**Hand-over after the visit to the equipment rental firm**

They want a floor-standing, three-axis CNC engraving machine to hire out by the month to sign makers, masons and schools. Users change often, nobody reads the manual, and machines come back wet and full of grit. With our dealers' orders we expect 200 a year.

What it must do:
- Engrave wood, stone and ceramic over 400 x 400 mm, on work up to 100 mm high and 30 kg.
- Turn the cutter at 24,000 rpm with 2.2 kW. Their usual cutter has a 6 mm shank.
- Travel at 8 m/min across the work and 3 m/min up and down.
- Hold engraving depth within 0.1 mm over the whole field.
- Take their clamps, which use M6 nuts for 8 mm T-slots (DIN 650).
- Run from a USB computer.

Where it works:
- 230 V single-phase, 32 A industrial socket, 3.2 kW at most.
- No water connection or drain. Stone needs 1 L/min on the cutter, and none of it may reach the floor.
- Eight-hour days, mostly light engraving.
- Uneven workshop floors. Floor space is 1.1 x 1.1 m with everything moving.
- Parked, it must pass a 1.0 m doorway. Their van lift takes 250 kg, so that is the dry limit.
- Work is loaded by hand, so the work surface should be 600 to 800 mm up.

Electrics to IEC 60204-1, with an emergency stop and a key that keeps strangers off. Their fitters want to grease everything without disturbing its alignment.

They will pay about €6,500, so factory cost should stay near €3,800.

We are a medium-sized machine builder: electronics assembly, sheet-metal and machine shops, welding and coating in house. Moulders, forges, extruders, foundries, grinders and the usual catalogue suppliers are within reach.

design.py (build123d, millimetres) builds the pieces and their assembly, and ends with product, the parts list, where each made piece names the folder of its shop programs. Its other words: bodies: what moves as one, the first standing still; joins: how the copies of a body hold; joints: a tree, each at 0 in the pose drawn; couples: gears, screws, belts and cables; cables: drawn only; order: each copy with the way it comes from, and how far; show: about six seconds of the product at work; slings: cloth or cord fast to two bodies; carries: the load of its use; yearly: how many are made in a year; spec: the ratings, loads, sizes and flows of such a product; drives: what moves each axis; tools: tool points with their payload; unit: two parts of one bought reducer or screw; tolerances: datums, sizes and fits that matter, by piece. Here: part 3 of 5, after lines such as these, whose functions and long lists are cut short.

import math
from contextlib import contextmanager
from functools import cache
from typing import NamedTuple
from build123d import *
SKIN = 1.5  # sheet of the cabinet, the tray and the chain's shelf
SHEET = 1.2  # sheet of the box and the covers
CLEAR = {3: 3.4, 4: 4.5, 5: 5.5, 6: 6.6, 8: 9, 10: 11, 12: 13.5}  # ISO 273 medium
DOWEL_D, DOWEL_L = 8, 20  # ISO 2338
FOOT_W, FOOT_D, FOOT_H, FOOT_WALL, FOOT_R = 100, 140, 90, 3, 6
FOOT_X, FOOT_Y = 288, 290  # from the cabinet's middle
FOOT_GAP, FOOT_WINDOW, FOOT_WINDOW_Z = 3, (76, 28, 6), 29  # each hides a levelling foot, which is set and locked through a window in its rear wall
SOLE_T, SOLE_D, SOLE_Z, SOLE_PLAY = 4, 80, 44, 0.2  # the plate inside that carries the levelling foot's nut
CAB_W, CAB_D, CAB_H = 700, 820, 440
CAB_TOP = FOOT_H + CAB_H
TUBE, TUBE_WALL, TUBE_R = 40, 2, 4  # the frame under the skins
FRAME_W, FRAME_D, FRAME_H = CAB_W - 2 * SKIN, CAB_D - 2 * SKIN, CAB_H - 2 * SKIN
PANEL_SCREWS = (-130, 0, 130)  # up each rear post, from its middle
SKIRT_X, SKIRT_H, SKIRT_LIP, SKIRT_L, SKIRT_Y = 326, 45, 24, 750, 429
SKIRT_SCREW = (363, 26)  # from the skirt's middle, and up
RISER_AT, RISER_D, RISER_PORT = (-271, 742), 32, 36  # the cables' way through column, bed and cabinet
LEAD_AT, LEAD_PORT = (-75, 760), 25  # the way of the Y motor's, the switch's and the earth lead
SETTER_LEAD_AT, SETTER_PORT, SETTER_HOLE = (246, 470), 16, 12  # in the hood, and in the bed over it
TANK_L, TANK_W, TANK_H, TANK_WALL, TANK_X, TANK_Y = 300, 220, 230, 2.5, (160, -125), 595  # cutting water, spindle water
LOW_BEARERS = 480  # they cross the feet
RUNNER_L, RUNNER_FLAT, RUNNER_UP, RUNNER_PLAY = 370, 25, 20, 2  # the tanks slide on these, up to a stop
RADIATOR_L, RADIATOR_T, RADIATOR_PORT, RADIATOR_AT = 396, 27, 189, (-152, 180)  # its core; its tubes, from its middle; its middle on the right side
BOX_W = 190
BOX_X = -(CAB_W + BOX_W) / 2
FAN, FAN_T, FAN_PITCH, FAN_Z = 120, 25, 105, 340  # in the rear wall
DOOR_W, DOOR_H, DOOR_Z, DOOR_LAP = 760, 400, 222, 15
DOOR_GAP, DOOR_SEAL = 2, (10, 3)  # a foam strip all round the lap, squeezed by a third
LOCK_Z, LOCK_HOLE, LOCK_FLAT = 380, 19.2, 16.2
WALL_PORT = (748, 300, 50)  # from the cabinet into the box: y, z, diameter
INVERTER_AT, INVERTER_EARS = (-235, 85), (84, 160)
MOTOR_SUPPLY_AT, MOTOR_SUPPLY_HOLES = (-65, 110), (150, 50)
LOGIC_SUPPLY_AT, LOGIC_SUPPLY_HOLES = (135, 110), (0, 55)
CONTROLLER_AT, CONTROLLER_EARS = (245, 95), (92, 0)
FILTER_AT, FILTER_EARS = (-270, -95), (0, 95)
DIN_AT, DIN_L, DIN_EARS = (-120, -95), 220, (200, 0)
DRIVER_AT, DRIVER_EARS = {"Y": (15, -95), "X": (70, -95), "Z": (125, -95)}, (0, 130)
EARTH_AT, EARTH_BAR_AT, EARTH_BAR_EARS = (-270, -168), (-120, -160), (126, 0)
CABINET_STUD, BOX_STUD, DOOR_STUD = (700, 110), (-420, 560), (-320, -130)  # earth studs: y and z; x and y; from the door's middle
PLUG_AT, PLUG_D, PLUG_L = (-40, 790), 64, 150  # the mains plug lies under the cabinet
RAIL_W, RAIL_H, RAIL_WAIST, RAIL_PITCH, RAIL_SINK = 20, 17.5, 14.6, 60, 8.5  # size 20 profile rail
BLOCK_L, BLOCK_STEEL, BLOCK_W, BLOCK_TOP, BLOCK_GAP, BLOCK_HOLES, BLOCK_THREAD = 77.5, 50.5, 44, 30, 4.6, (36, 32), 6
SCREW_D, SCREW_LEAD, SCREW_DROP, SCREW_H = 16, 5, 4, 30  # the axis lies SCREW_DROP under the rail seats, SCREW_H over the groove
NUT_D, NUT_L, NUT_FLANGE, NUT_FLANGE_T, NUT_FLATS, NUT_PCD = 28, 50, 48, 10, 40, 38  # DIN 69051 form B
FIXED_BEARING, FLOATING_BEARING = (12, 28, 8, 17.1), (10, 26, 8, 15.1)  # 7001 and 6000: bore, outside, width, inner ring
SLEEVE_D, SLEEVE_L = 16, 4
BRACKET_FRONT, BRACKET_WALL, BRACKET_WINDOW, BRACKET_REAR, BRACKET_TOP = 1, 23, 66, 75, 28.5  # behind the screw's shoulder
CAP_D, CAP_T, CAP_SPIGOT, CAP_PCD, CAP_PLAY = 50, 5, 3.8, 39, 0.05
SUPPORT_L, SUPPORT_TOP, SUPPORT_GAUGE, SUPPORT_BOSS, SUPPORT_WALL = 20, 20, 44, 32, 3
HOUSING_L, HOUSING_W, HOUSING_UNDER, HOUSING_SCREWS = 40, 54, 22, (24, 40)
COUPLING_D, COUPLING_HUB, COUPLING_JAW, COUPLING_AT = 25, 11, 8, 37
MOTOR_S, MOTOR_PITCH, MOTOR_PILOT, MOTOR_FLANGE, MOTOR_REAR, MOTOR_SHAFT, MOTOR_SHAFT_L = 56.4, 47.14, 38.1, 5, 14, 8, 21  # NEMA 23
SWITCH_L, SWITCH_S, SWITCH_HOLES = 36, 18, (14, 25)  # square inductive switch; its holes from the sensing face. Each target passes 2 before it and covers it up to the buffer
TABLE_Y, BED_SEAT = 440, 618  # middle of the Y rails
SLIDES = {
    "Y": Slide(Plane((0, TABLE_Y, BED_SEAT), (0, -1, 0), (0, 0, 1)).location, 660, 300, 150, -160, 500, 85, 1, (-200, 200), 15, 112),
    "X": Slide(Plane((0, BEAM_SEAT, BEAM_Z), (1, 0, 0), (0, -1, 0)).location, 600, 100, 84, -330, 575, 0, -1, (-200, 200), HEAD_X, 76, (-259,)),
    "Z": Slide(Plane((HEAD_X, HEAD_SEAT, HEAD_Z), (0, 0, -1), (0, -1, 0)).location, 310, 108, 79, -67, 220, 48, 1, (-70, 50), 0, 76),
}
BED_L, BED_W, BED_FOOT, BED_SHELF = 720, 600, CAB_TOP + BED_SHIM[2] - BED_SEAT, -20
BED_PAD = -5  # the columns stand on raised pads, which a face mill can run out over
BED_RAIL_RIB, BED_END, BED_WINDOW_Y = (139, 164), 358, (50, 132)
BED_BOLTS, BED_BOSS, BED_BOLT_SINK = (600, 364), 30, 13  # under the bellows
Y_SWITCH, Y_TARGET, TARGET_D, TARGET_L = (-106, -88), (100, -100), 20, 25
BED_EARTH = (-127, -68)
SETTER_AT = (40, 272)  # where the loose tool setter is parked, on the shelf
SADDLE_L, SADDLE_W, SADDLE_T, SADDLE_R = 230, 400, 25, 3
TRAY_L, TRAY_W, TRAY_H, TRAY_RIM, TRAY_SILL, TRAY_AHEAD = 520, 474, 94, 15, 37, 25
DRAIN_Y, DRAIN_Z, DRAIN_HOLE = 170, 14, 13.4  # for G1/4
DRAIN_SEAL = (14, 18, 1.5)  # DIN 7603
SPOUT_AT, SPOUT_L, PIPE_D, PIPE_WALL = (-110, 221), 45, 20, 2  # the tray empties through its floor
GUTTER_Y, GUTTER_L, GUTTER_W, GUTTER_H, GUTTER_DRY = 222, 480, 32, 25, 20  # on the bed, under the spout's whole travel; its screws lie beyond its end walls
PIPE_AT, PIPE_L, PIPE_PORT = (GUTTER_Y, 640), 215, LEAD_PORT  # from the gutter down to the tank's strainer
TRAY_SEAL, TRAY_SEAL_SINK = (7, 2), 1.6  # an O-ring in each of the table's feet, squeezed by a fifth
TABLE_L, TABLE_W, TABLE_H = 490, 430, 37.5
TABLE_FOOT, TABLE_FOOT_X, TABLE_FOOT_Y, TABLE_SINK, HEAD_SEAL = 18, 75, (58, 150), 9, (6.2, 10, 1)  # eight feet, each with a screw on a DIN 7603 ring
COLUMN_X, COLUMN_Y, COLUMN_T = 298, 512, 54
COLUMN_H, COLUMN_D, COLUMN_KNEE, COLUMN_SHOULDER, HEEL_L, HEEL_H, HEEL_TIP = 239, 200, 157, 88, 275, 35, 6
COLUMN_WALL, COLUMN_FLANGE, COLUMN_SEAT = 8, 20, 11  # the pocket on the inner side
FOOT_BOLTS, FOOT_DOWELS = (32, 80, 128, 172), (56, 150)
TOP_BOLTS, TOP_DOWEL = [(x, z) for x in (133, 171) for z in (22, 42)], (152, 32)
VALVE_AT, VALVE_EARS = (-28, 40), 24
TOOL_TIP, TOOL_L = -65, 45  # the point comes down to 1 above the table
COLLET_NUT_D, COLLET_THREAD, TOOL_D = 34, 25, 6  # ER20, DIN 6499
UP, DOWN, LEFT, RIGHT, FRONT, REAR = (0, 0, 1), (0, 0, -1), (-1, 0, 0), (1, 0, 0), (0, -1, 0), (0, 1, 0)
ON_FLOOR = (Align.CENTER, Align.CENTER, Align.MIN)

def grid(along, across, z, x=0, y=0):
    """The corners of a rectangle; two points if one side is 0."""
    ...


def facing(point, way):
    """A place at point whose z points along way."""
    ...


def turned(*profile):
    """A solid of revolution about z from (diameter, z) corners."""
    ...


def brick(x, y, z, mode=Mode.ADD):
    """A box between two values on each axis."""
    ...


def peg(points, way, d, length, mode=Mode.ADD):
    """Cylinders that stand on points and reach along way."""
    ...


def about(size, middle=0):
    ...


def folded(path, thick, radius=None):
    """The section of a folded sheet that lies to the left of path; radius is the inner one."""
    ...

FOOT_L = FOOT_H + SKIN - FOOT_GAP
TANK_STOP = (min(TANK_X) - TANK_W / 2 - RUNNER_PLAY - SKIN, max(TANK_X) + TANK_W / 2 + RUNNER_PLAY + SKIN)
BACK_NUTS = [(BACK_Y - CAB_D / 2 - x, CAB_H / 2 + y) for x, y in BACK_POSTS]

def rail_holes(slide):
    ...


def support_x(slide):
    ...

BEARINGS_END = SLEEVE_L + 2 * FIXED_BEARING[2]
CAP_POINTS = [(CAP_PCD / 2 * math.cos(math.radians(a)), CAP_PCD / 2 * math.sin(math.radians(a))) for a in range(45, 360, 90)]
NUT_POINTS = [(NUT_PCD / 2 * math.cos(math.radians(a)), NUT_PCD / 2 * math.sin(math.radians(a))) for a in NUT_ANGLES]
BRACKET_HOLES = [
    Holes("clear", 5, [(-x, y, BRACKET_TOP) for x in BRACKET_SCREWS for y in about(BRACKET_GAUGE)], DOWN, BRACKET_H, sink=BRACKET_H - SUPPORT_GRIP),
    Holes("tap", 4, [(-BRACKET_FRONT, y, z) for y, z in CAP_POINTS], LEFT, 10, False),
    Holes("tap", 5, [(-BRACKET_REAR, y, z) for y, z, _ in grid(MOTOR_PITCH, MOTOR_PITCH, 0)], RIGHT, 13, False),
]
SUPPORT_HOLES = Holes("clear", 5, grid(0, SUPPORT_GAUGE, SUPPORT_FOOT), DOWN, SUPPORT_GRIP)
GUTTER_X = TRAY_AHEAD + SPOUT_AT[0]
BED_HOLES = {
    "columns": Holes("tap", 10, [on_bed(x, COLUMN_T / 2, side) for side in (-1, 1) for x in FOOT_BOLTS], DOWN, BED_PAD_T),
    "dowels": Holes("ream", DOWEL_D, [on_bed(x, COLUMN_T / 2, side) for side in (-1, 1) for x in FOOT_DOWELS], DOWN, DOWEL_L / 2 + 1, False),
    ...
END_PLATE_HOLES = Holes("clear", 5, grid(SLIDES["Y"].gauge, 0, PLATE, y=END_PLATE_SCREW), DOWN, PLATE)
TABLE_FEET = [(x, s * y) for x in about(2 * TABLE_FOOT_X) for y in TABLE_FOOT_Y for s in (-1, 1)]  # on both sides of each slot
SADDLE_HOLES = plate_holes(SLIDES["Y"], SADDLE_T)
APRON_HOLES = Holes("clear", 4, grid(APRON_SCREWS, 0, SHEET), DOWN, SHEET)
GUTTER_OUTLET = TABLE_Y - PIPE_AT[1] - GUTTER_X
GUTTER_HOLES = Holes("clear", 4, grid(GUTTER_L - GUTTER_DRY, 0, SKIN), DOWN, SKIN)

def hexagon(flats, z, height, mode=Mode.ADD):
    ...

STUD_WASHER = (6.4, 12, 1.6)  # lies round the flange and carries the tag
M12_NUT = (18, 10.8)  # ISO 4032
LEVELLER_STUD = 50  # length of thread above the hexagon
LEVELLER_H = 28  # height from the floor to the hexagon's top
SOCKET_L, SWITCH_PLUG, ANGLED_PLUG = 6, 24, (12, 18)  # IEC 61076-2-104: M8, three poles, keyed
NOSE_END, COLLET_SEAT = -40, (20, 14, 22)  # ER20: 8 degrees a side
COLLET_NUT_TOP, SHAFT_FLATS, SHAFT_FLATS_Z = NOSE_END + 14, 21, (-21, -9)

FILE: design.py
@cache
def make_collet_nut():
    with BuildPart() as nut:
        add(turned((16, NOSE_END - 5), (COLLET_NUT_D - 4, NOSE_END - 5), (COLLET_NUT_D, NOSE_END - 2), (COLLET_NUT_D, COLLET_NUT_TOP), (COLLET_THREAD, COLLET_NUT_TOP), (COLLET_THREAD, NOSE_END - 1), (COLLET_SEAT[0], NOSE_END - 1)))
        with Locations((0, 0, NOSE_END - 5)), PolarLocations(COLLET_NUT_D / 2, 6):
            Box(4, COLLET_NUT_D / 2, 10, align=ON_FLOOR, mode=Mode.SUBTRACT)  # flats for a 30 mm spanner
    return nut.part


@cache
def make_cutter():
    """A half-round engraving point of 30 degrees."""
    cone = TOOL_D / 2 / math.tan(math.radians(15))
    with BuildPart() as cutter:
        add(turned((0, TOOL_TIP), (0.4, TOOL_TIP), (TOOL_D, TOOL_TIP + cone), (TOOL_D, TOOL_TIP + TOOL_L), (0, TOOL_TIP + TOOL_L)))
        brick((0.1, TOOL_D), about(TOOL_D), (TOOL_TIP, TOOL_TIP + cone + 2), Mode.SUBTRACT)
    return cutter.part


TUBE_D, TUBE_SLEEVE, TUBE_IN = 8, 14, 16  # every water tube ends in a push-in socket: its bore, outside and depth
VALVE_SIZE, VALVE_BARB = (18, 36, 16), 26
NOZZLE_PITCH, NOZZLE_D, NOZZLE_BORE, NOZZLE_SPIGOT = 16.5, 15, 4, 6
NOZZLE_ANGLES = (0, 25, 50, 60, 60, 50, 30, 10, -10, -35, -60, -80, -85, -65, -42)  # of each segment from straight down; a ball joint gives 25
NOZZLE_AHEAD = (0, *[3.5] * 10, 0, 0, 0, 0)
NOZZLE_JOINTS = [Vector(VALVE_SIZE[0] / 2, 0, -VALVE_SIZE[2] / 2)]
for angle, ahead in zip(NOZZLE_ANGLES, NOZZLE_AHEAD):
    NOZZLE_JOINTS.append(NOZZLE_JOINTS[-1] + Vector(0, -ahead, -NOZZLE_PITCH).rotate(Axis.Y, -angle))


@cache
def make_coolant_valve():
    """It stands out along x from the clamp's side."""
    deep, wide, high = VALVE_SIZE
    with BuildPart() as valve:
        brick((0, deep), about(wide), about(high))
        peg([(deep / 2, 0, 0)], UP, TUBE_SLEEVE, VALVE_BARB)
        peg([(deep, 0, 0)], RIGHT, 7, 6)
        brick((deep + 6, deep + 9), about(6), (-4, 16))
        peg(grid(0, VALVE_EARS, 0), RIGHT, CLEAR[4], deep, Mode.SUBTRACT)
        peg([(deep / 2, 0, VALVE_BARB)], DOWN, 5, VALVE_BARB + high, Mode.SUBTRACT)
        peg([(deep / 2, 0, VALVE_BARB)], DOWN, TUBE_D, TUBE_IN, Mode.SUBTRACT)
        peg([(deep / 2, 0, -high / 2)], UP, 8, NOZZLE_SPIGOT, Mode.SUBTRACT)
    return valve.part


@cache
def make_coolant_nozzle():
    """Bent by hand so that its jet meets the cutter's point."""
    with BuildPart() as nozzle:
        for k, (a, b) in enumerate(zip(NOZZLE_JOINTS, NOZZLE_JOINTS[1:])):
            n, last = (b - a).length, k == len(NOZZLE_ANGLES) - 1
            spigot = [(NOZZLE_BORE, -NOZZLE_SPIGOT), (8, -NOZZLE_SPIGOT), (8, 0)] if k == 0 else [(NOZZLE_BORE, -2), (8, -2)]
            with Locations(Plane(a, z_dir=b - a)):
                add(turned(*spigot, (8 if last else 9.5, 0.3 * n), *([(3.5, n), (2.5, n)] if last else [(NOZZLE_D, 0.6 * n), (NOZZLE_D - 1, n), (NOZZLE_BORE + 2, n)])))
    return nozzle.part


COCK_THREAD, COCK_L = 13.157, 40  # G1/4


@cache
def make_drain_cock():
    with BuildPart() as cock:
        add(turned((0, -9), (COCK_THREAD, -9), (COCK_THREAD, 0), (17, 0), (17, 24), (10, 24), (10, COCK_L), (0, COCK_L)))
        hexagon(18, 0, 20)
        peg([(0, 0, 12)], REAR, 8, 15)
        brick((-4, 18), (15, 18), (8, 16))
        Hole(3.5)
    return cock.part


SETTER_D, SETTER_H = 34, 24


@cache
def make_tool_setter():
    """A loose puck on its lead, which is stood on the table or the work."""
    return turned((0, 0), (SETTER_D, 0), (SETTER_D, SETTER_H - 6), (20, SETTER_H - 4), (20, SETTER_H), (0, SETTER_H))


@cache
def make_tank():
    with BuildPart() as tank:
        with BuildSketch():
            RectangleRounded(TANK_W, TANK_L, 20)
        extrude(amount=TANK_H)
        with BuildSketch(Plane.XY.offset(TANK_WALL)):
            RectangleRounded(TANK_W - 2 * TANK_WALL, TANK_L - 2 * TANK_WALL, 20 - TANK_WALL)
        extrude(amount=TANK_H, mode=Mode.SUBTRACT)
    return tank.part


STRAINER_S, STRAINER_H, STRAINER_T = 84, 130, 0.8


@cache
def make_strainer():
    """A mesh basket under the down pipe, in a bridge that lies across the tank's rim; the mesh is drawn closed."""
    x, wide, t = PIPE_AT[0] - TANK_X[0], TANK_W + 1, STRAINER_T
    with BuildPart() as strainer:
        brick(about(wide + 2 * t), about(STRAINER_S + 10), (-8, t))
        brick(about(wide), about(STRAINER_S + 10), (-8, 0), Mode.SUBTRACT)
        brick(about(STRAINER_S, x), about(STRAINER_S), (-STRAINER_H, 0))
        brick(about(STRAINER_S - 2 * t, x), about(STRAINER_S - 2 * t), (t - STRAINER_H, t), Mode.SUBTRACT)
    return strainer.part


PUMP_SIZE, PUMP_Y, PUMP_OUTLET, PUMP_THREAD, FLOW_SWITCH_H, NIPPLE_H = (70, 120, 80), -70, 35, 20.955, 70, 36  # G1/2


@cache
def make_pump():
    wide, long, high = PUMP_SIZE
    with BuildPart() as pump:
        Box(wide, long, high, align=ON_FLOOR)
        fillet(pump.edges().filter_by(Axis.Y).group_by(Axis.Z)[-1], 20)
        with Locations((0, long / 2, high / 2)), GridLocations(8, 0, 6, 1):
            Box(3, 8, 40, mode=Mode.SUBTRACT)  # strainer
        peg([(0, PUMP_OUTLET, high)], UP, PUMP_THREAD, 14)
        peg([(0, PUMP_OUTLET, high + 14)], DOWN, 8, 40, Mode.SUBTRACT)
    return pump.part


@cache
def make_hose_nipple():
    with BuildPart() as nipple:
        add(turned((0, 0), (24, 0), (24, 17), (TUBE_SLEEVE, 19), (TUBE_SLEEVE, NIPPLE_H), (0, NIPPLE_H)))
        peg([(0, 0, NIPPLE_H)], DOWN, TUBE_D, TUBE_IN, Mode.SUBTRACT)
        hexagon(24, 0, 15)
        peg([(0, 0, 0)], UP, PUMP_THREAD, 14, Mode.SUBTRACT)
        Hole(3)
    return nipple.part


@cache
def make_flow_switch():
    with BuildPart() as switch:
        add(turned((PUMP_THREAD, 0), (28, 0), (28, FLOW_SWITCH_H - 16), (TUBE_SLEEVE, FLOW_SWITCH_H - 14), (TUBE_SLEEVE, FLOW_SWITCH_H), (6, FLOW_SWITCH_H), (6, 14), (PUMP_THREAD, 14)))
        peg([(0, 0, FLOW_SWITCH_H)], DOWN, TUBE_D, TUBE_IN, Mode.SUBTRACT)
        brick((-22, -10), about(12), (18, 50))
    return switch.part


@cache
def make_radiator():
    """Its fans draw air through the core and blow it out at z = 0; y is up, and the tubes go in from above."""
    back, fans = -FAN_T - RADIATOR_T, [(k * FAN, 0, 0) for k in (-1, 0, 1)]
    with BuildPart() as radiator:
        brick(about(3 * FAN), about(FAN), (-FAN_T, 0))
        peg(fans, DOWN, FAN - 6, FAN_T, Mode.SUBTRACT)
        peg(fans, DOWN, 42, FAN_T)
        with Locations(*[(x, y, -FAN_T / 2) for x, y, _ in fans]), PolarLocations(37, 7):
            Box(36, 22, 1.5, rotation=(35, 0, 0))  # blades
        peg(grid(2 * FAN + FAN_PITCH, FAN_PITCH, 0), DOWN, 4, 15, Mode.SUBTRACT)
        brick(about(RADIATOR_L), about(FAN), (back, -FAN_T))
        slits((0, 0, back), (8, 0), (44, 1), (4, FAN - 16, 2 * RADIATOR_T + 2))  # between its fins
        peg([(x, FAN / 2, back + RADIATOR_T / 2) for x in about(2 * RADIATOR_PORT)], REAR, TUBE_SLEEVE, 4)
        peg([(x, FAN / 2 + 4, back + RADIATOR_T / 2) for x in about(2 * RADIATOR_PORT)], FRONT, TUBE_D, TUBE_IN, Mode.SUBTRACT)
    return radiator.part


# ================================================================ bought: circlip, controls and door lock
CIRCLIP_T = 1  # ring thickness
CIRCLIP_LUG = 3.3  # height of the lugs, across the ring
CIRCLIP_B = 1.8  # ring's width opposite the gap
CIRCLIP_HOLE = 1.5  # plier holes
CIRCLIP_WIDE = 3.0  # width of a lug, along the ring
CIRCLIP_GROOVE = 9.6  # groove diameter
CIRCLIP_GAP = 2.4  # gap between the lugs, fitted


def make_circlip_ring():
    inner = CIRCLIP_GROOVE / 2  # it sits on the groove's floor
    across = CIRCLIP_GAP / 2 + CIRCLIP_WIDE / 2  # from the middle to a plier hole
    with BuildPart() as ring:
        with BuildSketch() as flat:
            with Locations((0, 0.2 * CIRCLIP_B)):
                Circle(inner + 0.8 * CIRCLIP_B)  # off centre: the ring thins towards its lugs
            with Locations((-across, -0.6 * inner), (across, -0.6 * inner)):
                Rectangle(CIRCLIP_WIDE, inner + CIRCLIP_LUG, align=(Align.CENTER, Align.MAX))
            Circle(inner + CIRCLIP_LUG, mode=Mode.INTERSECT)
            Circle(inner, mode=Mode.SUBTRACT)
            Rectangle(CIRCLIP_GAP, inner + 2 * CIRCLIP_LUG, align=(Align.CENTER, Align.MAX), mode=Mode.SUBTRACT)
            fillet(flat.vertices(), 0.15 * CIRCLIP_B)
            down = math.sqrt((inner + CIRCLIP_LUG - CIRCLIP_HOLE) ** 2 - across**2)
            with Locations((-across, -down), (across, -down)):
                Circle(CIRCLIP_HOLE / 2, mode=Mode.SUBTRACT)  # for the pliers
        extrude(amount=CIRCLIP_T)
    return ring.part


STOP_D = 22  # threaded body in the hole
STOP_COLLAR = 29.5  # collar diameter
STOP_COLLAR_H = 11  # collar height
STOP_HEAD = 40  # mushroom head diameter
STOP_HEAD_H = 19  # head height
STOP_RISE = 39  # head's top above the panel, without a key
STOP_TRAVEL = 5  # travel to the latch
STOP_KEY_D = 0  # lock barrel in the head, 0 for twist release
STOP_PANEL = 2  # panel thickness that it is drawn for
STOP_MAX_PANEL = 5  # thickest panel
STOP_NUT = 29  # fixing ring diameter
STOP_NUT_H = 6  # fixing ring height
STOP_DEEP = 47  # depth behind the panel's front, without solder tabs
STOP_BLOCK_W = 10  # width of one contact block
STOP_BLOCK_L = 38  # length of the contact blocks
STOP_BLOCKS = 2  # contact blocks side by side
STOP_SCREW = 5.5  # head of a terminal screw, turned from behind (0: solder tabs)
STOP_TERM_W = 0  # solder tab's width (0: screw terminals)
STOP_TERM_T = 0  # solder tab's thickness
STOP_TERM_L = 0  # solder tab's length


def make_stop_body():
    with BuildPart() as body:
        Cylinder(STOP_COLLAR / 2, STOP_COLLAR_H, align=(Align.CENTER, Align.CENTER, Align.MIN))
        fillet(body.edges().group_by(Axis.Z)[-1], 1.2)
        Cylinder(STOP_D / 2, STOP_MAX_PANEL + STOP_NUT_H + 2, rotation=(180, 0, 0), align=(Align.CENTER, Align.CENTER, Align.MIN))
        with Locations((0, 0, STOP_COLLAR_H)):
            Cylinder(0.41 * STOP_D + 0.15, 2 * STOP_TRAVEL + 2, mode=Mode.SUBTRACT)  # the head's stem slides here
    return body.part


def make_stop_head():
    with BuildPart() as head:
        with Locations((0, 0, STOP_RISE - STOP_HEAD_H / 2)):
            Cylinder(STOP_HEAD / 2, STOP_HEAD_H)
        fillet(head.edges().group_by(Axis.Z)[-1], 0.5 * STOP_HEAD_H)
        fillet(head.edges().group_by(Axis.Z)[0], 1.5)
        with Locations((0, 0, STOP_COLLAR_H - 0.8)):
            Cylinder(0.41 * STOP_D, STOP_RISE - STOP_COLLAR_H - 2, align=(Align.CENTER, Align.CENTER, Align.MIN))
        if STOP_KEY_D:
            with Locations((0, 0, STOP_RISE - 1)):
                Cylinder(STOP_KEY_D / 2, 5, align=(Align.CENTER, Align.CENTER, Align.MIN))
            with Locations((0, 0, STOP_RISE + 4)):
                Box(2, 0.55 * STOP_KEY_D, 6, mode=Mode.SUBTRACT)  # keyway
        else:
            with BuildSketch(Plane.XY.offset(STOP_RISE)):  # arrows that show the way to turn
                for a in (0, 120, 240):
                    SlotArc(CenterArc((0, 0), 0.19 * STOP_HEAD, a, 60), 0.035 * STOP_HEAD)
                    with Locations(Location((0.19 * STOP_HEAD * math.cos(math.radians(a)), 0.19 * STOP_HEAD * math.sin(math.radians(a)), 0), (0, 0, a + 30))):
                        RegularPolygon(0.07 * STOP_HEAD, 3)
            extrude(amount=-0.7, mode=Mode.SUBTRACT)
    return head.part


def make_stop_nut():
    with BuildPart() as nut:
        with Locations((0, 0, -STOP_PANEL - STOP_NUT_H / 2)):
            Cylinder(STOP_NUT / 2, STOP_NUT_H)
            with PolarLocations(STOP_NUT / 2, 12):
                Cylinder(0.05 * STOP_NUT, STOP_NUT_H, mode=Mode.SUBTRACT)
            Cylinder(STOP_D / 2, STOP_NUT_H, mode=Mode.SUBTRACT)
    return nut.part


def make_stop_contacts():
    top = -STOP_MAX_PANEL - STOP_NUT_H - 2
    with BuildPart() as contacts:
        with Locations((0, 0, top - 3)):
            Box(STOP_COLLAR, STOP_COLLAR, 6)  # coupling on the body's end
        fillet(contacts.edges().filter_by(Axis.Z), 2)
        with Locations((0, 0, (top - 6 - STOP_DEEP) / 2)):
            with GridLocations(STOP_BLOCK_W, 0, STOP_BLOCKS, 1):
                Box(STOP_BLOCK_W - 0.3, STOP_BLOCK_L, STOP_DEEP + top - 6)
        if STOP_SCREW:
            with GridLocations(STOP_BLOCK_W, STOP_BLOCK_L, STOP_BLOCKS, 2):
                with Locations((0, 0, 8 - STOP_DEEP)):
                    Box(4.5, 12, 4.5, mode=Mode.SUBTRACT)  # the wire goes in at the block's end
            with GridLocations(STOP_BLOCK_W, STOP_BLOCK_L - 10, STOP_BLOCKS, 2):
                with Locations((0, 0, -STOP_DEEP)):
                    Cylinder(STOP_SCREW / 2 + 0.5, 6, mode=Mode.SUBTRACT)
                with Locations((0, 0, 2.2 - STOP_DEEP)):
                    Cylinder(STOP_SCREW / 2, 2.4)  # terminal screw, sunk
                with Locations((0, 0, 1 - STOP_DEEP)):
                    Box(STOP_SCREW, 1, 1.6, mode=Mode.SUBTRACT)
        else:
            with Locations((0, 0, -STOP_DEEP - STOP_TERM_L / 2)):
                with GridLocations(STOP_BLOCK_W, STOP_BLOCK_L - 1.6 * STOP_TERM_W, STOP_BLOCKS, 2):
                    Box(STOP_TERM_W, STOP_TERM_T, STOP_TERM_L)
    return contacts.part


START_BEZEL = 29.5  # bezel diameter
START_BEZEL_H = 11  # bezel height
START_THREAD = 22  # barrel thread, major diameter
START_BUTTON = 22.5  # button diameter
START_RAISE = 6  # button's top above the bezel
START_TRAVEL = 4  # button travel
START_PANEL = 2  # panel thickness for which the nut is drawn
START_BLOCKS = [-10]  # x of each contact block's middle
START_BLOCK_L = 40  # contact block length, along y
START_DEPTH = 52  # depth behind the panel's front


def make_start_barrel():
    with BuildPart() as barrel:
        with Locations((0, 0, START_BEZEL_H / 2)):
            Cylinder(START_BEZEL / 2, START_BEZEL_H)
        chamfer(barrel.edges().sort_by(Axis.Z)[-1], 2.2)
        with Locations((0, 0, -9)):
            Cylinder(START_THREAD / 2, 18)
        with Locations((0, 0, 1)):
            Cylinder(START_BUTTON / 2 + 0.15, 20, align=(Align.CENTER, Align.CENTER, Align.MIN), mode=Mode.SUBTRACT)
        with Locations((0, START_THREAD / 2, -0.8)):
            Box(3, 2.4, 1.6)  # key for the notch in the panel
    return barrel.part


def make_start_button():
    with BuildPart() as button:
        with Locations((0, 0, 1.2 + START_TRAVEL)):
            Cylinder(START_BUTTON / 2, START_BEZEL_H + START_RAISE - 1.2 - START_TRAVEL, align=(Align.CENTER, Align.CENTER, Align.MIN))
        fillet(button.edges().sort_by(Axis.Z)[-1], 0.8)
    return button.part


def make_start_nut():
    with BuildPart() as nut:
        with BuildSketch(Plane.XY.offset(-START_PANEL)):
            Circle(14)
            with PolarLocations(14, 12):
                Circle(1, mode=Mode.SUBTRACT)  # grips for the ring spanner
            Circle(START_THREAD / 2 + 0.05, mode=Mode.SUBTRACT)
        extrude(amount=-5)
    return nut.part


def make_start_blocks():
    with BuildPart() as blocks:
        with BuildSketch(Plane.XY.offset(-14)):
            RectangleRounded(30, START_BLOCK_L, 2)  # collar that clips on the barrel
        extrude(amount=-10)
        with Locations((0, 0, -14)):
            Cylinder(START_THREAD / 2 + 0.05, 8, mode=Mode.SUBTRACT)
        with Locations(*[(x, 0, -12 - START_DEPTH / 2) for x in START_BLOCKS]):
            Box(9.6, START_BLOCK_L - 2, START_DEPTH - 24)
        with Locations(*[(x, s * (START_BLOCK_L / 2 - 6), -START_DEPTH) for x in START_BLOCKS for s in (-1, 1)]):
            Cylinder(3.3, 8, mode=Mode.SUBTRACT)  # terminal screws
        with Locations(*[(x, s * (START_BLOCK_L / 2 - 6), -START_DEPTH + 3) for x in START_BLOCKS for s in (-1, 1)]):
            Cylinder(2.8, 2.4)
            Box(6, 0.8, 1.2, align=(Align.CENTER, Align.CENTER, Align.MAX), mode=Mode.SUBTRACT)
    return blocks.part


KEY_BEZEL = 30  # bezel diameter
KEY_RIM = 9  # bezel height above the panel
KEY_FACE = 19  # diameter of the turning part in the bezel
KEY_TALL = 42  # highest point above the panel
KEY_DRAWN = 45
KEY_PANEL = 2  # panel thickness that the nut is drawn for
KEY_BLOCKS = 1  # contact blocks, side by side
KEY_DEPTH = 45  # depth behind the panel's front, without wires


def make_key_head():
    with BuildPart() as head:
        with Locations((0, 0, KEY_RIM / 2)):
            Cylinder(KEY_BEZEL / 2, KEY_RIM)
        chamfer(head.edges().group_by(Axis.Z)[-1], 1.5)
        with Locations((0, 0, -8)):
            Cylinder(11, 16)  # M22 barrel through the panel
        with Locations((0, 11.5, -0.4 * KEY_PANEL)):
            Box(3, 2.4, 0.8 * KEY_PANEL)  # lug that sits in the hole's notch
        with Locations((0, 0, KEY_RIM / 2 + 1)):
            Cylinder(KEY_FACE / 2 + 0.15, KEY_RIM - 2, mode=Mode.SUBTRACT)  # pocket for the turning part
        with Locations((0, 0, -9)):
            Cylinder(8, 14, mode=Mode.SUBTRACT)
    return head.part


def make_key_nut():
    with BuildPart() as nut:
        with Locations((0, 0, -KEY_PANEL - 2.5)):
            Cylinder(14.3, 5)
            Cylinder(11, 5, mode=Mode.SUBTRACT)
            with PolarLocations(14.6, 12):
                Cylinder(1.2, 5, mode=Mode.SUBTRACT)  # grips for the ring spanner
    return nut.part


def make_key_lock():
    with BuildPart() as lock:
        with Locations((0, 0, KEY_RIM / 2 + 1.75)):
            Cylinder(KEY_FACE / 2, KEY_RIM - 0.5)
        chamfer(lock.edges().group_by(Axis.Z)[-1], 0.6)
        with Locations((0, 0, (KEY_RIM + KEY_TALL) / 2 - 6)):
            Box(2, 8, KEY_TALL - KEY_RIM - 12)  # the key's blade
        with BuildSketch(Plane.YZ):
            with Locations((0, KEY_TALL - 10)):
                RectangleRounded(24, 20, 7)
            with Locations((0, KEY_TALL - 5)):
                Circle(2.5, mode=Mode.SUBTRACT)  # for a key ring
        extrude(amount=1, both=True)
    return lock.part.rotate(Axis.Z, KEY_DRAWN)

def make_key_contacts():
    deep = KEY_DEPTH - 20
    with BuildPart() as block:
        with Locations((0, 0, -16)):
            Box(30, 34, 8)  # carrier, clamped on the barrel
        with Locations((0, 0, -14)):
            Cylinder(11.05, 4, mode=Mode.SUBTRACT)
        with Locations((0, 0, -20 - deep / 2)):
            with GridLocations(20, 1, KEY_BLOCKS, 1):
                Box(9.8, 40, deep)
        with Locations((0, 0, -KEY_DEPTH)):
            with GridLocations(20, 30, KEY_BLOCKS, 2):
                Cylinder(3.3, 8, mode=Mode.SUBTRACT)
        with Locations((0, 0, -KEY_DEPTH + 3)):
            with GridLocations(20, 30, KEY_BLOCKS, 2):
                Cylinder(2.9, 2)  # terminal screws
                with Locations((0, 0, -1)):
                    Box(5, 0.8, 1.2, mode=Mode.SUBTRACT)
        with Locations((0, 0, -KEY_DEPTH + 8)):
            with GridLocations(20, 40, KEY_BLOCKS, 2):
                Box(5, 8, 4, mode=Mode.SUBTRACT)  # wire entries
    return block.part


LOCK_D, LOCK_L, CAM_L, LOCK_GRIP, KEYWAY = 19, 16, 35, 2 * SHEET + DOOR_GAP, 10


@cache
def make_lock_barrel():
    with BuildPart() as barrel:
        peg([(0, 0, 0)], DOWN, LOCK_D, LOCK_L)
        Box(LOCK_FLAT - 0.2, LOCK_D + 1, 3 * LOCK_L, mode=Mode.INTERSECT)
        add(turned((0, 0), (23, 0), (23, 1), (19, 2.5), (0, 2.5)))
        brick(about(2), about(8), (-KEYWAY, 2.5), Mode.SUBTRACT)
    return barrel.part


@cache
def make_lock_cam():
    """Cranked forward, so that it bears behind the frame."""
    lintel = DOOR_Z + DOOR_H / 2 - DOOR_LAP - LOCK_Z
    section = folded([(CAM_L, -LOCK_GRIP), (22, -LOCK_GRIP), (15, -LOCK_L), (-9, -LOCK_L)], 2, 1)
    with BuildPart() as cam:
        extrude(Plane.YZ * section, amount=8, both=True)
        peg([(0, 0, -LOCK_L - 2)], DOWN, 9, 3)
        brick(about(16), (lintel - 6, lintel - 2), (-LOCK_GRIP - 1, SHEET - LOCK_GRIP - 0.1))  # its step keeps the locked door from being lifted off the hook
    return cam.part


KEY_L, KEY_BOW, KEY_EYE, RING_D, RING_WIRE = 35, (24, 20, 7), 5, 20, 1.2


@cache
def make_key():
    """The origin is the middle of its eye; the blade points down."""
    with BuildPart() as key:
        with BuildSketch(Plane.YZ):
            Rectangle(7.8, KEY_L, align=(Align.CENTER, Align.MAX))
            with Locations((0, KEY_EYE)):
                RectangleRounded(*KEY_BOW, align=(Align.CENTER, Align.MAX))
            Circle(KEY_EYE / 2, mode=Mode.SUBTRACT)
        extrude(amount=0.9, both=True)
    return key.part


@cache
def make_key_ring():
    with BuildPart() as ring:
        Torus(RING_D / 2, RING_WIRE / 2)
    return ring.part


# ================================================================ bought: the units in the box stand on z = 0
EAR_T = 3
INVERTER_SIZE, MOTOR_SUPPLY_SIZE, LOGIC_SUPPLY_SIZE = (100, 148, 135), (215, 115, 30), (82, 99, 30)
CONTROLLER_SIZE, FILTER_SIZE, DRIVER_SIZE = (80, 120, 28), (50, 80, 32), (34, 118, 76)
BREAKER_SIZE, CONTACTOR_SIZE, FUSE_SIZE, DIN_W, DIN_H = (36, 85, 70), (45, 77, 82), (8, 70, 48), 35, 7.5  # rail: IEC 60715
DISTRIBUTOR_SIZE, RELAY_SIZE = (22, 77, 50), (22, 77, 62)
DIN_PLACES = {"Breaker": [-75], "Contactor": [-30], "Distribution block": [5], "Pump relay": [28], "Small fuse terminal": [44, 53], "Fuse terminal": [62, 71, 80, 89]}


def case(size, pattern=None):
    """A unit's case on its base plate, whose ears take M4 screws."""
    Box(*size, align=ON_FLOOR)
    if pattern:
        Box(max(pattern[0] + 12, size[0]), max(pattern[1] + 12, size[1]), EAR_T, align=ON_FLOOR)
        peg(grid(*pattern, 0), UP, CLEAR[4], EAR_T, Mode.SUBTRACT)


def slits(at, pitch, count, size):
    with Locations(at), GridLocations(*pitch, *count):
        Box(*size, mode=Mode.SUBTRACT)


@cache
def make_inverter():
    w, n, h = INVERTER_SIZE
    with BuildPart() as inverter:
        case(INVERTER_SIZE, INVERTER_EARS)
        brick(about(66), (-5, 60), (h, h + 6))  # keypad
        slits((0, 0, 18), (9, 0), (8, 1), (5, n, 26))  # heat sink
        slits((0, -40, h), (0, 7), (1, 6), (70, 3, 4))
    return inverter.part


@cache
def make_motor_supply():
    n, w, h = MOTOR_SUPPLY_SIZE
    with BuildPart() as supply:
        case(MOTOR_SUPPLY_SIZE)
        brick((n / 2 - 17, n / 2), about(w - 4), (h - 12, h), Mode.SUBTRACT)
        slits((n / 2 - 8, 0, h - 12), (0, 9.5), (1, 9), (9, 7.5, 6))
        slits((30, 0, h), (8, 0), (10, 1), (4, 80, 3))
        peg([(-55, 0, h)], DOWN, 58, 2, Mode.SUBTRACT)
        peg(grid(*MOTOR_SUPPLY_HOLES, 0), UP, 4, 5, Mode.SUBTRACT)
    return supply.part


@cache
def make_logic_supply():
    w, n, h = LOGIC_SUPPLY_SIZE
    with BuildPart() as supply:
        case(LOGIC_SUPPLY_SIZE)
        brick(about(w - 4), (-n / 2, 14 - n / 2), (h - 12, h), Mode.SUBTRACT)
        slits((0, 7 - n / 2, h - 12), (9.5, 0), (5, 1), (7.5, 9, 6))
        slits((0, 8, h), (8, 0), (8, 1), (4, 60, 3))
        peg(grid(*LOGIC_SUPPLY_HOLES, 0), UP, 3, 5, Mode.SUBTRACT)
    return supply.part


@cache
def make_controller():
    w, n, h = CONTROLLER_SIZE
    with BuildPart() as controller:
        case(CONTROLLER_SIZE, CONTROLLER_EARS)
        slits((0, -n / 2, h / 2), (5.08, 0), (14, 1), (3, 4, 4))
        brick(about(12), (n / 2 - 8, n / 2), about(11, h / 2), Mode.SUBTRACT)  # USB B socket
    return controller.part


@cache
def make_filter():
    with BuildPart() as unit:
        case(FILTER_SIZE, FILTER_EARS)
    return unit.part


@cache
def make_driver():
    w, n, h = DRIVER_SIZE
    with BuildPart() as driver:
        case(DRIVER_SIZE, DRIVER_EARS)
        for y in about(60):
            brick(about(10, 6), about(34, y), (h, h + 10))  # plug-in terminals
        for z in range(12, h - 5, 8):
            brick((-w / 2, 8 - w / 2), about(n), about(4, z), Mode.SUBTRACT)  # fins
    return driver.part


@cache
def make_din_rail():
    section = folded([(-DIN_W / 2, DIN_H - 1), (-13.5, DIN_H - 1), (-13.5, 0), (13.5, 0), (13.5, DIN_H - 1), (DIN_W / 2, DIN_H - 1)], 1, 0.5)
    with BuildPart() as rail:
        extrude(Plane.YZ * section, amount=DIN_L / 2, both=True)
        peg(grid(*DIN_EARS, 0), UP, CLEAR[4], 1, Mode.SUBTRACT)
    return rail.part


@cache
def make_din_unit(size):
    w, n, h = size
    with BuildPart() as unit:
        brick(about(w), about(n), (DIN_H - 4, h - 20))
        brick(about(w), about(45), (h - 20, h))
        brick(about(w), about(DIN_W), (DIN_H - 1, DIN_H), Mode.SUBTRACT)  # its foot hooks under the rail's lips
        brick(about(w), about(DIN_W - 3), (0, DIN_H), Mode.SUBTRACT)
        peg(grid(w / 2 if w > 20 else 0, n - 16, h - 20), DOWN, 5, 4, Mode.SUBTRACT)
    return unit.part


@cache
def make_fan():
    """It blows into the box; the filter mat that clips on it is left off."""
    with BuildPart() as fan:
        with BuildSketch():
            RectangleRounded(FAN, FAN, 6)
            Circle(FAN / 2 - 3, mode=Mode.SUBTRACT)
            with GridLocations(FAN_PITCH, FAN_PITCH, 2, 2):
                Circle(2, mode=Mode.SUBTRACT)
            Circle(21)
        extrude(amount=FAN_T)
        with PolarLocations(0, 2, 0, 180):
            Box(FAN - 4, 5, 3, align=ON_FLOOR)  # struts
        with Locations((0, 0, FAN_T / 2 + 2)), PolarLocations(37, 7):
            Box(36, 22, 1.5, rotation=(35, 0, 0))  # blades
    return fan.part


TAG_T, TAG_END = 1, (19, 0, 2.5)


@cache
def make_earth_tag():
    with BuildPart() as tag:
        with BuildSketch():
            Circle(4.5)
            Rectangle(14, 5, align=(Align.MIN, Align.CENTER))
            Circle(CLEAR[4] / 2, mode=Mode.SUBTRACT)
        extrude(amount=TAG_T)
        peg([TAG_END], LEFT, 4.5, 9)
    return tag.part


EARTH_BAR_SIZE, EARTH_WAYS, EARTH_PITCH, EARTH_WIRE_Z = (110, 9, 11), 11, 9, 6


@cache
def make_earth_bar():
    with BuildPart() as bar:
        case(EARTH_BAR_SIZE, EARTH_BAR_EARS)
        for k in range(EARTH_WAYS):
            x = EARTH_PITCH * (k - EARTH_WAYS // 2)
            peg([(x, -EARTH_BAR_SIZE[1] / 2, EARTH_WIRE_Z)], REAR, 4, EARTH_BAR_SIZE[1], Mode.SUBTRACT)
            peg([(x, 0, EARTH_BAR_SIZE[2])], UP, 6, 2.5)  # its clamping screw
    return bar.part


WASHER_T = 0.5


@cache
def make_toothed_washer():
    with BuildPart() as washer:
        with BuildSketch():
            Circle(3)
            with PolarLocations(3.25, 8):
                Rectangle(1.5, 1.4)
            Circle(4.3 / 2, mode=Mode.SUBTRACT)
        extrude(amount=WASHER_T)
    return washer.part


@cache
def make_mains_plug():
    """IEC 60309, 32 A: two poles and earth inside a shroud."""
    with BuildPart() as plug:
        add(turned((0, 45), (50, 45), (50, 0), (57, 0), (57, 46), (PLUG_D, 46), (PLUG_D, 60), (50, 110), (32, 125), (30, PLUG_L), (0, PLUG_L)))
        with Locations((0, 0, 45)):
            with PolarLocations(12.5, 2, 120, 240):
                Cylinder(3, 40, align=(Align.CENTER, Align.CENTER, Align.MAX))
            with Locations((12.5, 0)):
                Cylinder(4, 44, align=(Align.CENTER, Align.CENTER, Align.MAX))
    return plug.part


# ================================================================ assembly, in the order of the work
PLACES, BODIES, JOINS, ORDER = {}, {"frame": []}, [], []
STEPS = [ORDER]


def copies(name, places, body="frame"):
    """Gives a piece more copies, and returns their names."""
    names = []
    for place in places:
        PLACES.setdefault(name, []).append(place)
        names.append(f"{name}-{len(PLACES[name])}")
    BODIES.setdefault(body, []).extend(names)
    return names


def way_in(frame, way):
    return [round(v, 4) + 0 for v in (frame * Pos(*way)).position - frame.position]


def step(names, way=UP, travel=100, frame=Location()):
    STEPS[-1].append({"put": names, "from": way_in(frame, way), "travel": travel})
    return names


def put(name, places, way=UP, travel=100, body="frame", frame=Location()):
    """Copies that go in together; places and way are in frame."""
    return step(copies(name, [frame * p for p in places], body), way, travel, frame)


def by_way(*moves):
    """The last step takes several straight moves, from its place outward."""
    STEPS[-1][-1] = {"put": STEPS[-1][-1]["put"], "path": [list(move) for move in moves]}


def put_along(name, places, travel=30, body="frame", frame=Location(), sign=1):
    """Copies that each come in along their own z."""
    return [step(copies(name, [frame * p], body), (0, 0, sign), travel, frame * p)[0] for p in places]


BUTTON_SCREWS = ("M4x6", "M4x8", "M4x12")  # bought with a locking patch; cap screws go in with thread locker


def screws(size, points, way, frame=Location(), body="frame", travel=None, wet=False):
    """Screws whose heads bear at points and whose shanks run along way."""
    out, kind = tuple(-v for v in way), ", nylon patch" * (size in BUTTON_SCREWS) + ", stainless" * wet
    return put(f"Screw {size}{kind}", [facing(p, out) for p in points], out, travel or int(size.split("x")[1]) + 15, body, frame)


def screws_in(size, row, frame, body="frame", wet=False):
    seats = [tuple(Vector(p) + Vector(row.way) * row.sink) for p in row.points]
    return screws(size, seats, row.way, frame, body, int(size.split("x")[1]) + 15 + row.sink, wet)


@contextmanager
def group(name, way=UP, travel=200, frame=Location()):
    """What is built on the bench and goes in as one."""
    STEPS.append([])
    yield
    steps = STEPS.pop()
    STEPS[-1].append({"group": name, "steps": steps})
    step([f"@{name}"], way, travel, frame)


def join(how, some, others):
    """Each of some with its fellow in others, or with the only one."""
    JOINS.extend([a, others[k % len(others)], how] for k, a in enumerate(some))


def lying(origin, x_dir, z_dir):
    return Plane(origin, x_dir, z_dir).location


def world(frame, *point):
    return [round(v, 3) + 0 for v in (frame * Pos(*point)).position]


TAGS = {}


def fit_earth(name, frame, sheet=None):
    """A tag that points along x, under a toothed washer: on a stud welded to sheet, or else under a screw."""
    if sheet:
        join("weld", put("Earth stud", [Pos()], UP, 20, frame=frame), sheet)
        put("Stud washer", [Pos()], UP, 20, frame=frame)
        frame *= Pos(0, 0, STUD_WASHER[2])
    put("Earth tag", [Pos()], UP, 20, frame=frame)
    put("Toothed washer", [Pos(0, 0, TAG_T)], UP, 20, frame=frame)
    if sheet:
        put("Earth nut", [Pos(0, 0, TAG_T + WASHER_T)], UP, 20, frame=frame)
    else:
        screws("M4x8", [(0, 0, TAG_T + WASHER_T)], DOWN, frame)
    TAGS[name] = world(frame, *TAG_END)


# ---------------------------------------------------------------- cabinet: the frame is MAG-welded, the skins are stitched to it
MID_Y, RAIL_X = CAB_D / 2, (FRAME_W - TUBE) / 2
RAIL_Z, RAIL_Y = about(FRAME_H - TUBE, FOOT_H + CAB_H / 2), about(FRAME_D - TUBE, MID_Y)
FEET = grid(2 * FOOT_X, 2 * FOOT_Y, 0, y=MID_Y)
LEVELLERS = [Pos(x, y + (FOOT_D - SOLE_D) / 2 - FOOT_WALL, 0) for x, y, _ in FEET]
feet = put("Foot", [Pos(x, y, FOOT_GAP + FOOT_L / 2) for x, y, _ in FEET])
soles = put("Sole", [place * Pos(0, 0, SOLE_Z) for place in LEVELLERS])
join("weld", put("Leveller nut", [place * Pos(0, 0, SOLE_Z + SOLE_T) for place in LEVELLERS]), soles)
join("weld", soles, feet)
cross_rails, side_rails = [], []
for level, z in enumerate(RAIL_Z):
    side_rails.append(put("Side rail", [lying((x, MID_Y, z), LEFT, REAR) for x in (-RAIL_X, RAIL_X)]))
    cross_rails.append(put("Cross rail", [facing((0, y, z), RIGHT) for y in RAIL_Y]))
    for rail in cross_rails[level]:
        join("weld", side_rails[level], [rail])
    if not level:
        tank_bearers = put("Bearer", [facing((0, y, z), RIGHT) for y in about(LOW_BEARERS, MID_Y)])
        posts = put("Post", [Pos(x, y, FOOT_H + CAB_H / 2) for y in RAIL_Y for x in (-RAIL_X, RAIL_X)])
for level in cross_rails:
    join("weld", posts, [rail for rail in level for _ in range(2)])
join("weld", feet * 2, [rail for rail in side_rails[0] for _ in range(2)] + tank_bearers * 2)
RUNNER_Y, RUNNER_Z = TANK_Y - TANK_L / 2 - RUNNER_PLAY, RAIL_Z[0] + TUBE / 2
runners = put("Tank runner", [Pos(x + s * (TANK_W / 2 + RUNNER_PLAY + SKIN), RUNNER_Y + RUNNER_L / 2, RUNNER_Z) * Rot(0, 0, 90 + 90 * s) for x in TANK_X for s in (-1, 1)])
for across in (tank_bearers[1:], cross_rails[0][1:], put("Tank stop", [Pos(sum(TANK_STOP) / 2, RUNNER_Y, RUNNER_Z) * Rot(0, 0, -90)])):
    join("weld", runners, across)
BED_BOLT_POINTS = grid(BED_BOLTS[1], BED_BOLTS[0], RAIL_Z[1], y=TABLE_Y)
bearers = put("Bearer", [facing((0, y, RAIL_Z[1]), RIGHT) for y in about(BED_BOLTS[0] - 2 * TUBE, TABLE_Y)])
for pair, rails in zip((tank_bearers, bearers), side_rails):
    for rail in rails:
        join("weld", pair, [rail])
join("weld", put("Bed pad", [Pos(p) for p in BED_BOLT_POINTS]), bearers)
LEFT_SIDE = lying((-CAB_W / 2, MID_Y, FOOT_H), REAR, RIGHT)
with group("left side", LEFT, 100):  # clinch nuts are pressed into each sheet before it is welded, and masked for the coat
    left_side = put("Cabinet left side", [LEFT_SIDE], LEFT)
    join("press", put("Clinch nut M6", [Pos(x, y, SKIN) for x, y in BACK_NUTS], UP, 10, frame=LEFT_SIDE), left_side)
RIGHT_SIDE = lying((FRAME_W / 2, MID_Y, FOOT_H), REAR, RIGHT)
right_side = put("Cabinet right side", [RIGHT_SIDE], RIGHT)
for level in side_rails:
    join("weld", level, left_side + right_side)
hood = put("Cabinet hood", [Pos(0, 0, FOOT_H)], UP, CAB_H + 20)
join("weld", left_side + right_side + cross_rails[1], hood)
for side, s in (("left", -1), ("right", 1)):
    place = Pos(s * SKIRT_X, SKIRT_Y, CAB_TOP) * Rot(0, 0, 90 - 90 * s)
    with group(f"{side} skirt", UP, 100):
        skirt = put("Side skirt", [place])
        join("press", put("Clinch nut M4", [facing((-SHEET, y, SKIRT_SCREW[1]), LEFT) for y in about(2 * SKIRT_SCREW[0])], LEFT, 30, frame=place), skirt)
    join("weld", skirt, hood)
fit_earth("cabinet", lying((-CAB_W / 2, *CABINET_STUD), FRONT, LEFT), left_side)
BOX = Pos(BOX_X, 0, FOOT_H)
BOX_FACE = BOX * lying((SHEET - BOX_W / 2, MID_Y, 0), FRONT, LEFT)
with group("electrical box", LEFT, 60):
    shell = put("Box shell", [BOX])
    box_floor = put("Box floor", [BOX * Pos(SHEET / 2, MID_Y, 0)], DOWN, 30)
    box_face = put("Box face", [BOX_FACE], LEFT, 30)
    join("weld", box_floor + box_face, shell)
    join("weld", box_floor, box_face)
    fit_earth("box", lying((*BOX_STUD, FOOT_H + SHEET), FRONT, UP), box_floor)
join("weld", shell + box_floor, hood + left_side)  # one watertight seam all round; then cabinet and box are coated as one
for k, place in enumerate(LEVELLERS, 1):
    with group(f"levelling foot {k}", DOWN, 80):
        step([copies(f"Leveller {part}", [place * Pos(0, 0, LEVELLER_H)])[0] for part in ("stud", "base")])
        put("Leveller lock nut", [place * Pos(0, 0, SOLE_Z - M12_NUT[1])], UP, LEVELLER_STUD)
for post, x in zip(posts[2:], (-RAIL_X, RAIL_X)):
    join("crimp", put("Rivet nut", [facing((x, CAB_D - SKIN, FOOT_H + CAB_H / 2 + z), REAR) for z in PANEL_SCREWS], REAR, 20), [post])
join("snap", put("Wall grommet", [lying((-CAB_W / 2, *WALL_PORT[:2]), REAR, RIGHT)], LEFT, 200), left_side)
for name, at in (("Riser grommet", RISER_AT), ("Panel grommet", LEAD_AT), ("Panel grommet", PIPE_AT), ("Setter grommet", SETTER_LEAD_AT)):
    join("snap", put(name, [Pos(*at, CAB_TOP - SKIN)], UP, 20), hood)


# ---------------------------------------------------------------- one slide: guides, then the screw with its supports and motor
DRIVES = {}


def fit_slide(axis, base, moving):
    slide, rotor = SLIDES[axis], f"{axis} screw"
    frame = slide.frame
    screw = frame * Pos(slide.shoulder, 0, -SCREW_DROP)
    nut = frame * Pos(slide.pose + slide.nut, 0, -SCREW_DROP) * Rot(0, 0, 90 + 90 * slide.flange)
    supports = [frame * Pos(support_x(slide), 0, -SCREW_DROP), *[frame * Pos(x, 0, -SCREW_DROP) * Rot(0, 0, 180) for x in slide.stop]]
    on = lambda x, way=RIGHT: facing((x, 0, 0), way)
    for y in about(slide.gauge):
        blocks = copies(f"{axis} block", [frame * Pos(x, y, 0) * Rot(0, 0, turn) for x, turn in zip(about(slide.blocks, slide.pose), (180, 0))], moving)  # nipples outward
        step(copies(f"{axis} rail", [frame * Pos(0, y, 0)], base) + blocks, UP, 60, frame)
    hidden = [x for x in rail_holes(slide) if any(abs(x - block) < BLOCK_L / 2 + 8 for block in about(slide.blocks, slide.pose))]
    seats = lambda holes: [(x, y, RAIL_H - RAIL_SINK) for y in about(slide.gauge) for x in holes]
    screws("M5x20", seats([x for x in rail_holes(slide) if x not in hidden]), DOWN, frame, base)
    for x in hidden:  # the blocks are pushed aside for these
        screws("M5x20", seats([x]), DOWN, frame, base)
        shifts = [x + s * (BLOCK_L / 2 + 8) - block for s, block in zip((-1, 1), about(slide.blocks, slide.pose))]
        STEPS[-1][-1]["aside"] = {f"{axis} block-{k + 1}": way_in(frame, (shifts[k % 2], 0, 0)) for k in range(4)}
    with group(f"{axis} drive", UP, 100, frame):
        (ball_screw,) = copies(f"{axis} ball screw", [screw * on(0)], rotor)
        ball_nut_place = nut * on(-HOUSING_L / 2) * Rot(0, 0, 90 - 90 * slide.flange)
        (ball_nut,) = copies(f"{axis} ball nut", [ball_nut_place], moving)
        step([ball_screw, ball_nut], UP, 50, frame)
        port = ball_nut_place * lying((0, NUT_FLATS / 2, -NUT_FLANGE_T / 2), DOWN, REAR)
        put_along("Angled grease nipple" if slide.flange > 0 else "Flush grease nipple", [port], body=moving)
        put("Nut housing", [Pos()], RIGHT, slide.thread, moving, nut)
        screws("M5x20", [(-HOUSING_L / 2 - NUT_FLANGE_T, y, z) for y, z in NUT_POINTS], RIGHT, nut, moving)
        for k, support in enumerate(supports):
            with group(f"{axis} support {k + 1}", RIGHT, 150, support):
                held = put("End support", [Pos()], UP, 40, base, support)
                join("glue", put("Buffer", [on(-SUPPORT_L / 2, LEFT)], LEFT, 20, base, support), held)
        put("Bearing sleeve", [on(-SLEEVE_L)], LEFT, 60, rotor, screw)
        with group(f"{axis} bracket", LEFT, 80, screw):
            put("Motor bracket", [Pos()], UP, 50, base, screw)
            for x in (BEARINGS_END, BEARINGS_END - FIXED_BEARING[2]):
                step(copies("Fixed bearing inner ring", [screw * on(-x)], rotor) + copies("Fixed bearing outer ring", [screw * on(-x)], base), RIGHT, 30, screw)
            cap = put("Bearing cap", [on(CAP_SPIGOT - SLEEVE_L)], RIGHT, 20, base, screw)
            screws("M4x12", [(CAP_SPIGOT - SLEEVE_L + CAP_T, y, z) for y, z in CAP_POINTS], LEFT, screw, base)
            if not slide.stop:
                join("glue", put("Buffer", [on(CAP_SPIGOT - SLEEVE_L + CAP_T)], RIGHT, 20, base, screw), cap)
        put("Bearing sleeve", [on(-BEARINGS_END - SLEEVE_L)], LEFT, 70, rotor, screw)
        put("Lock nut", [on(-BEARINGS_END - SLEEVE_L, LEFT)], LEFT, 70, rotor, screw)
        jaws = -COUPLING_AT - COUPLING_HUB
        hubs = copies("Coupling screw hub", [screw * on(jaws, LEFT)], rotor) + copies("Coupling motor hub", [screw * on(jaws - COUPLING_JAW) * Rot(0, 0, 90)], rotor)
        step(hubs + copies("Coupling spider", [screw * on(jaws - COUPLING_JAW)], rotor), LEFT, 60, screw)
        flange = screw * on(-BRACKET_REAR) * Rot(0, 0, 180 if axis == "Y" else -90)  # its socket looks to the left, or to the rear
        motor = [*copies(f"{axis} motor flange", [flange], base), *copies(f"{axis} motor stator", [flange], base), *copies(f"{axis} motor rotor", [flange], rotor)]
        brake = copies("Z motor brake", [flange * Pos(0, 0, -slide.motor)], base) if axis == "Z" else []
        step(motor + brake, LEFT, 40, screw)
        screws("M5x16", grid(MOTOR_PITCH, MOTOR_PITCH, -MOTOR_FLANGE), UP, flange, base, slide.motor + 50)
        join("clamp", hubs, [ball_screw, motor[2]])
        inner = copies("Floating bearing inner ring", [screw * on(slide.thread)], rotor)  # a push fit between shoulder and circlip
        step(inner + copies("Floating bearing outer ring", [screw * on(slide.thread)], base), RIGHT, 30, screw)
        join("snap", put("Circlip", [on(slide.thread + FLOATING_BEARING[2])], RIGHT, 10, rotor, screw), [ball_screw])
    screws_in("M5x25", BRACKET_HOLES[0], screw, base)
    for support in supports:
        screws("M5x25", SUPPORT_HOLES.points, DOWN, support, base, 80)
    DRIVES[axis] = {"motor": motor[1:], "screw": [ball_screw, ball_nut], "at": world(screw, 0, 0, 0), "way": way_in(frame, RIGHT), "base": base, "flange": flange}
    return frame * Pos(slide.pose, 0, BLOCK_TOP)


def fit_switch(frame, body="frame", angled=False):
    """Gives the place where the lead leaves its plug, along z."""
    put("Home switch", [Pos()], UP, 30, body, frame)
    screws("M3x25", [(-x, 0, SWITCH_S) for x in SWITCH_HOLES], DOWN, frame, body)
    socket = frame * facing((-SWITCH_L, 0, SWITCH_S / 2), LEFT)
    put_along("Angled switch plug" if angled else "Switch plug", [socket], 10, body)
    return socket * (facing((-ANGLED_PLUG[1], 0, ANGLED_PLUG[0]), LEFT) if angled else Pos(0, 0, SWITCH_PLUG))


# ---------------------------------------------------------------- bed, columns and table
BED, BEAM, CARRIAGE = (SLIDES[axis].frame for axis in "YXZ")
put("Bed shim", [Pos(x, y, CAB_TOP) for x, y, _ in BED_BOLT_POINTS], UP, 60)
put("Bed", [BED], UP, 150)
screws_in("M12x80", BED_HOLES["cabinet"], BED)
SETTER = BED * Pos(*SETTER_AT, BED_SHELF)
join("rests", put("Tool setter", [SETTER], UP, 60), ["Bed-1"])
join("press", put("Dowel", [Pos(x, y, z - DOWEL_L / 2) for x, y, z in BED_HOLES["dowels"].points], UP, 30, frame=BED), ["Bed-1"])
for side, s in (("Left", -1), ("Right", 1)):
    column = lying((s * COLUMN_X, COLUMN_Y, BED_SEAT + BED_PAD), REAR, RIGHT)
    put(f"{side} column", [column], UP, 100)
    screws("M10x35", [(x, COLUMN_FLANGE, -s * COLUMN_T / 2) for x in FOOT_BOLTS], FRONT, column)
    by_way((0, 0, 45), (-s * 60, 0, 0))
    join("press", put("Dowel", [facing((TOP_DOWEL[0], COLUMN_H - DOWEL_L / 2, -s * TOP_DOWEL[1]), REAR)], REAR, 30, frame=column), [f"{side} column-1"])
SADDLE = fit_slide("Y", "frame", "table")
Y_SWITCH_LEAD = fit_switch(BED * Pos(*Y_SWITCH, 0) * Rot(0, 0, -90), angled=True)
fit_earth("bed", BED * Pos(*BED_EARTH, 0) * Rot(0, 0, 180))
with group("saddle"):
    saddle = put("Saddle", [SADDLE], body="table")
    put("Y target", [Pos(*Y_TARGET, -TARGET_L)], DOWN, 20, "table", SADDLE)
    screws("M8x35", [(*Y_TARGET, -TARGET_L)], UP, SADDLE, "table")
for row in SADDLE_HOLES:
    screws_in("M5x20" if row is SADDLE_HOLES[0] else "M5x25", row, SADDLE, "table")
for way in (FRONT, REAR):
    apron = SADDLE * lying((0, way[1] * SADDLE_W / 2, SADDLE_T / 2), (-way[1], 0, 0), way)
    put("Saddle apron", [Pos()], UP, 20, "table", apron)
    screws_in("M4x8", APRON_HOLES, apron, "table")
Y_BELLOWS = {"front": BED_END - SLIDES["Y"].pose - SADDLE_L / 2, "rear": BED_END + SLIDES["Y"].pose - SADDLE_L / 2}
SLINGS = []


def fit_bellows(name, place, way, fixed, moving, bodies):
    bellows = put(name, [place], way, 80, bodies[0])
    join("glue", bellows * 2, fixed + moving)
    SLINGS.append([*bellows, *bodies])


for end, s in (("front", 1), ("rear", -1)):
    plate = BED * lying((s * BED_END, 0, 0), (0, s, 0), (s, 0, 0))
    held = put("Y bellows plate", [Pos()], UP, 20, frame=plate)
    screws_in("M5x16", END_PLATE_HOLES, plate)
    fit_bellows(f"Y bellows {end}", BED * Pos(s * BED_END, 0, 0) * Rot(0, 0, 90 + 90 * s), UP, held, saddle, ("frame", "table"))

GUTTER = BED * Pos(GUTTER_X, GUTTER_Y, BED_SHELF)
with group("gutter", UP, PIPE_L + 30):  # TIG-welded, watertight
    gutter = put("Gutter", [GUTTER])
    join("weld", put("Gutter end", [lying((s * (GUTTER_L / 2 - GUTTER_DRY), 0, SKIN), (0, s, 0), (s, 0, 0)) for s in (-1, 1)], UP, 40, frame=GUTTER), gutter)
    join("weld", put("Down pipe", [Pos(GUTTER_OUTLET, 0, -PIPE_L / 2)], DOWN, 20, frame=GUTTER), gutter)
screws_in("M4x8", GUTTER_HOLES, GUTTER, wet=True)
TRAY = SADDLE * Pos(TRAY_AHEAD, 0, SADDLE_T)
TABLE = TRAY * Pos(0, 0, SKIN)
TRAY_FRONT, TRAY_REAR = (TRAY * lying((s * (TRAY_L / 2 - SKIN), 0, 0), (0, s, 0), (s, 0, 0)) for s in (1, -1))
with group("tray"):  # TIG-welded, watertight
    tray = put("Tray", [TRAY], body="table")
    join("weld", put_along("Tray end", [TRAY_FRONT], body="table") + put_along("Tray rear end", [TRAY_REAR], body="table"), tray)
    join("weld", put("Tray spout", [Pos(*SPOUT_AT, -SPOUT_L / 2)], DOWN, 20, "table", TRAY), tray)
    put_along("Drain seal", [TRAY_FRONT * Pos(DRAIN_Y, DRAIN_Z, SKIN)], body="table")
    put_along("Drain cock", [TRAY_FRONT * Pos(DRAIN_Y, DRAIN_Z, SKIN + DRAIN_SEAL[2])], body="table")
    put_along("Drain nut", [TRAY_FRONT * facing((DRAIN_Y, DRAIN_Z, 0), DOWN)], body="table")
put("Tray seal", [Pos(x, y, TRAY_SEAL_SINK / 2) for x, y in TABLE_FEET], UP, 120, "table", TABLE)
put("Table", [TABLE], UP, 120, "table")
HEAD_SEATS = [(x, y, TABLE_H - TABLE_SINK) for x, y in TABLE_FEET]
put("Head seal", [Pos(p) for p in HEAD_SEATS], UP, 30, "table", TABLE)
screws("M6x45", [(x, y, z + HEAD_SEAL[2]) for x, y, z in HEAD_SEATS], DOWN, TABLE, "table", wet=True)

# ---------------------------------------------------------------- beam
beam = put("Beam", [BEAM], UP, 100)
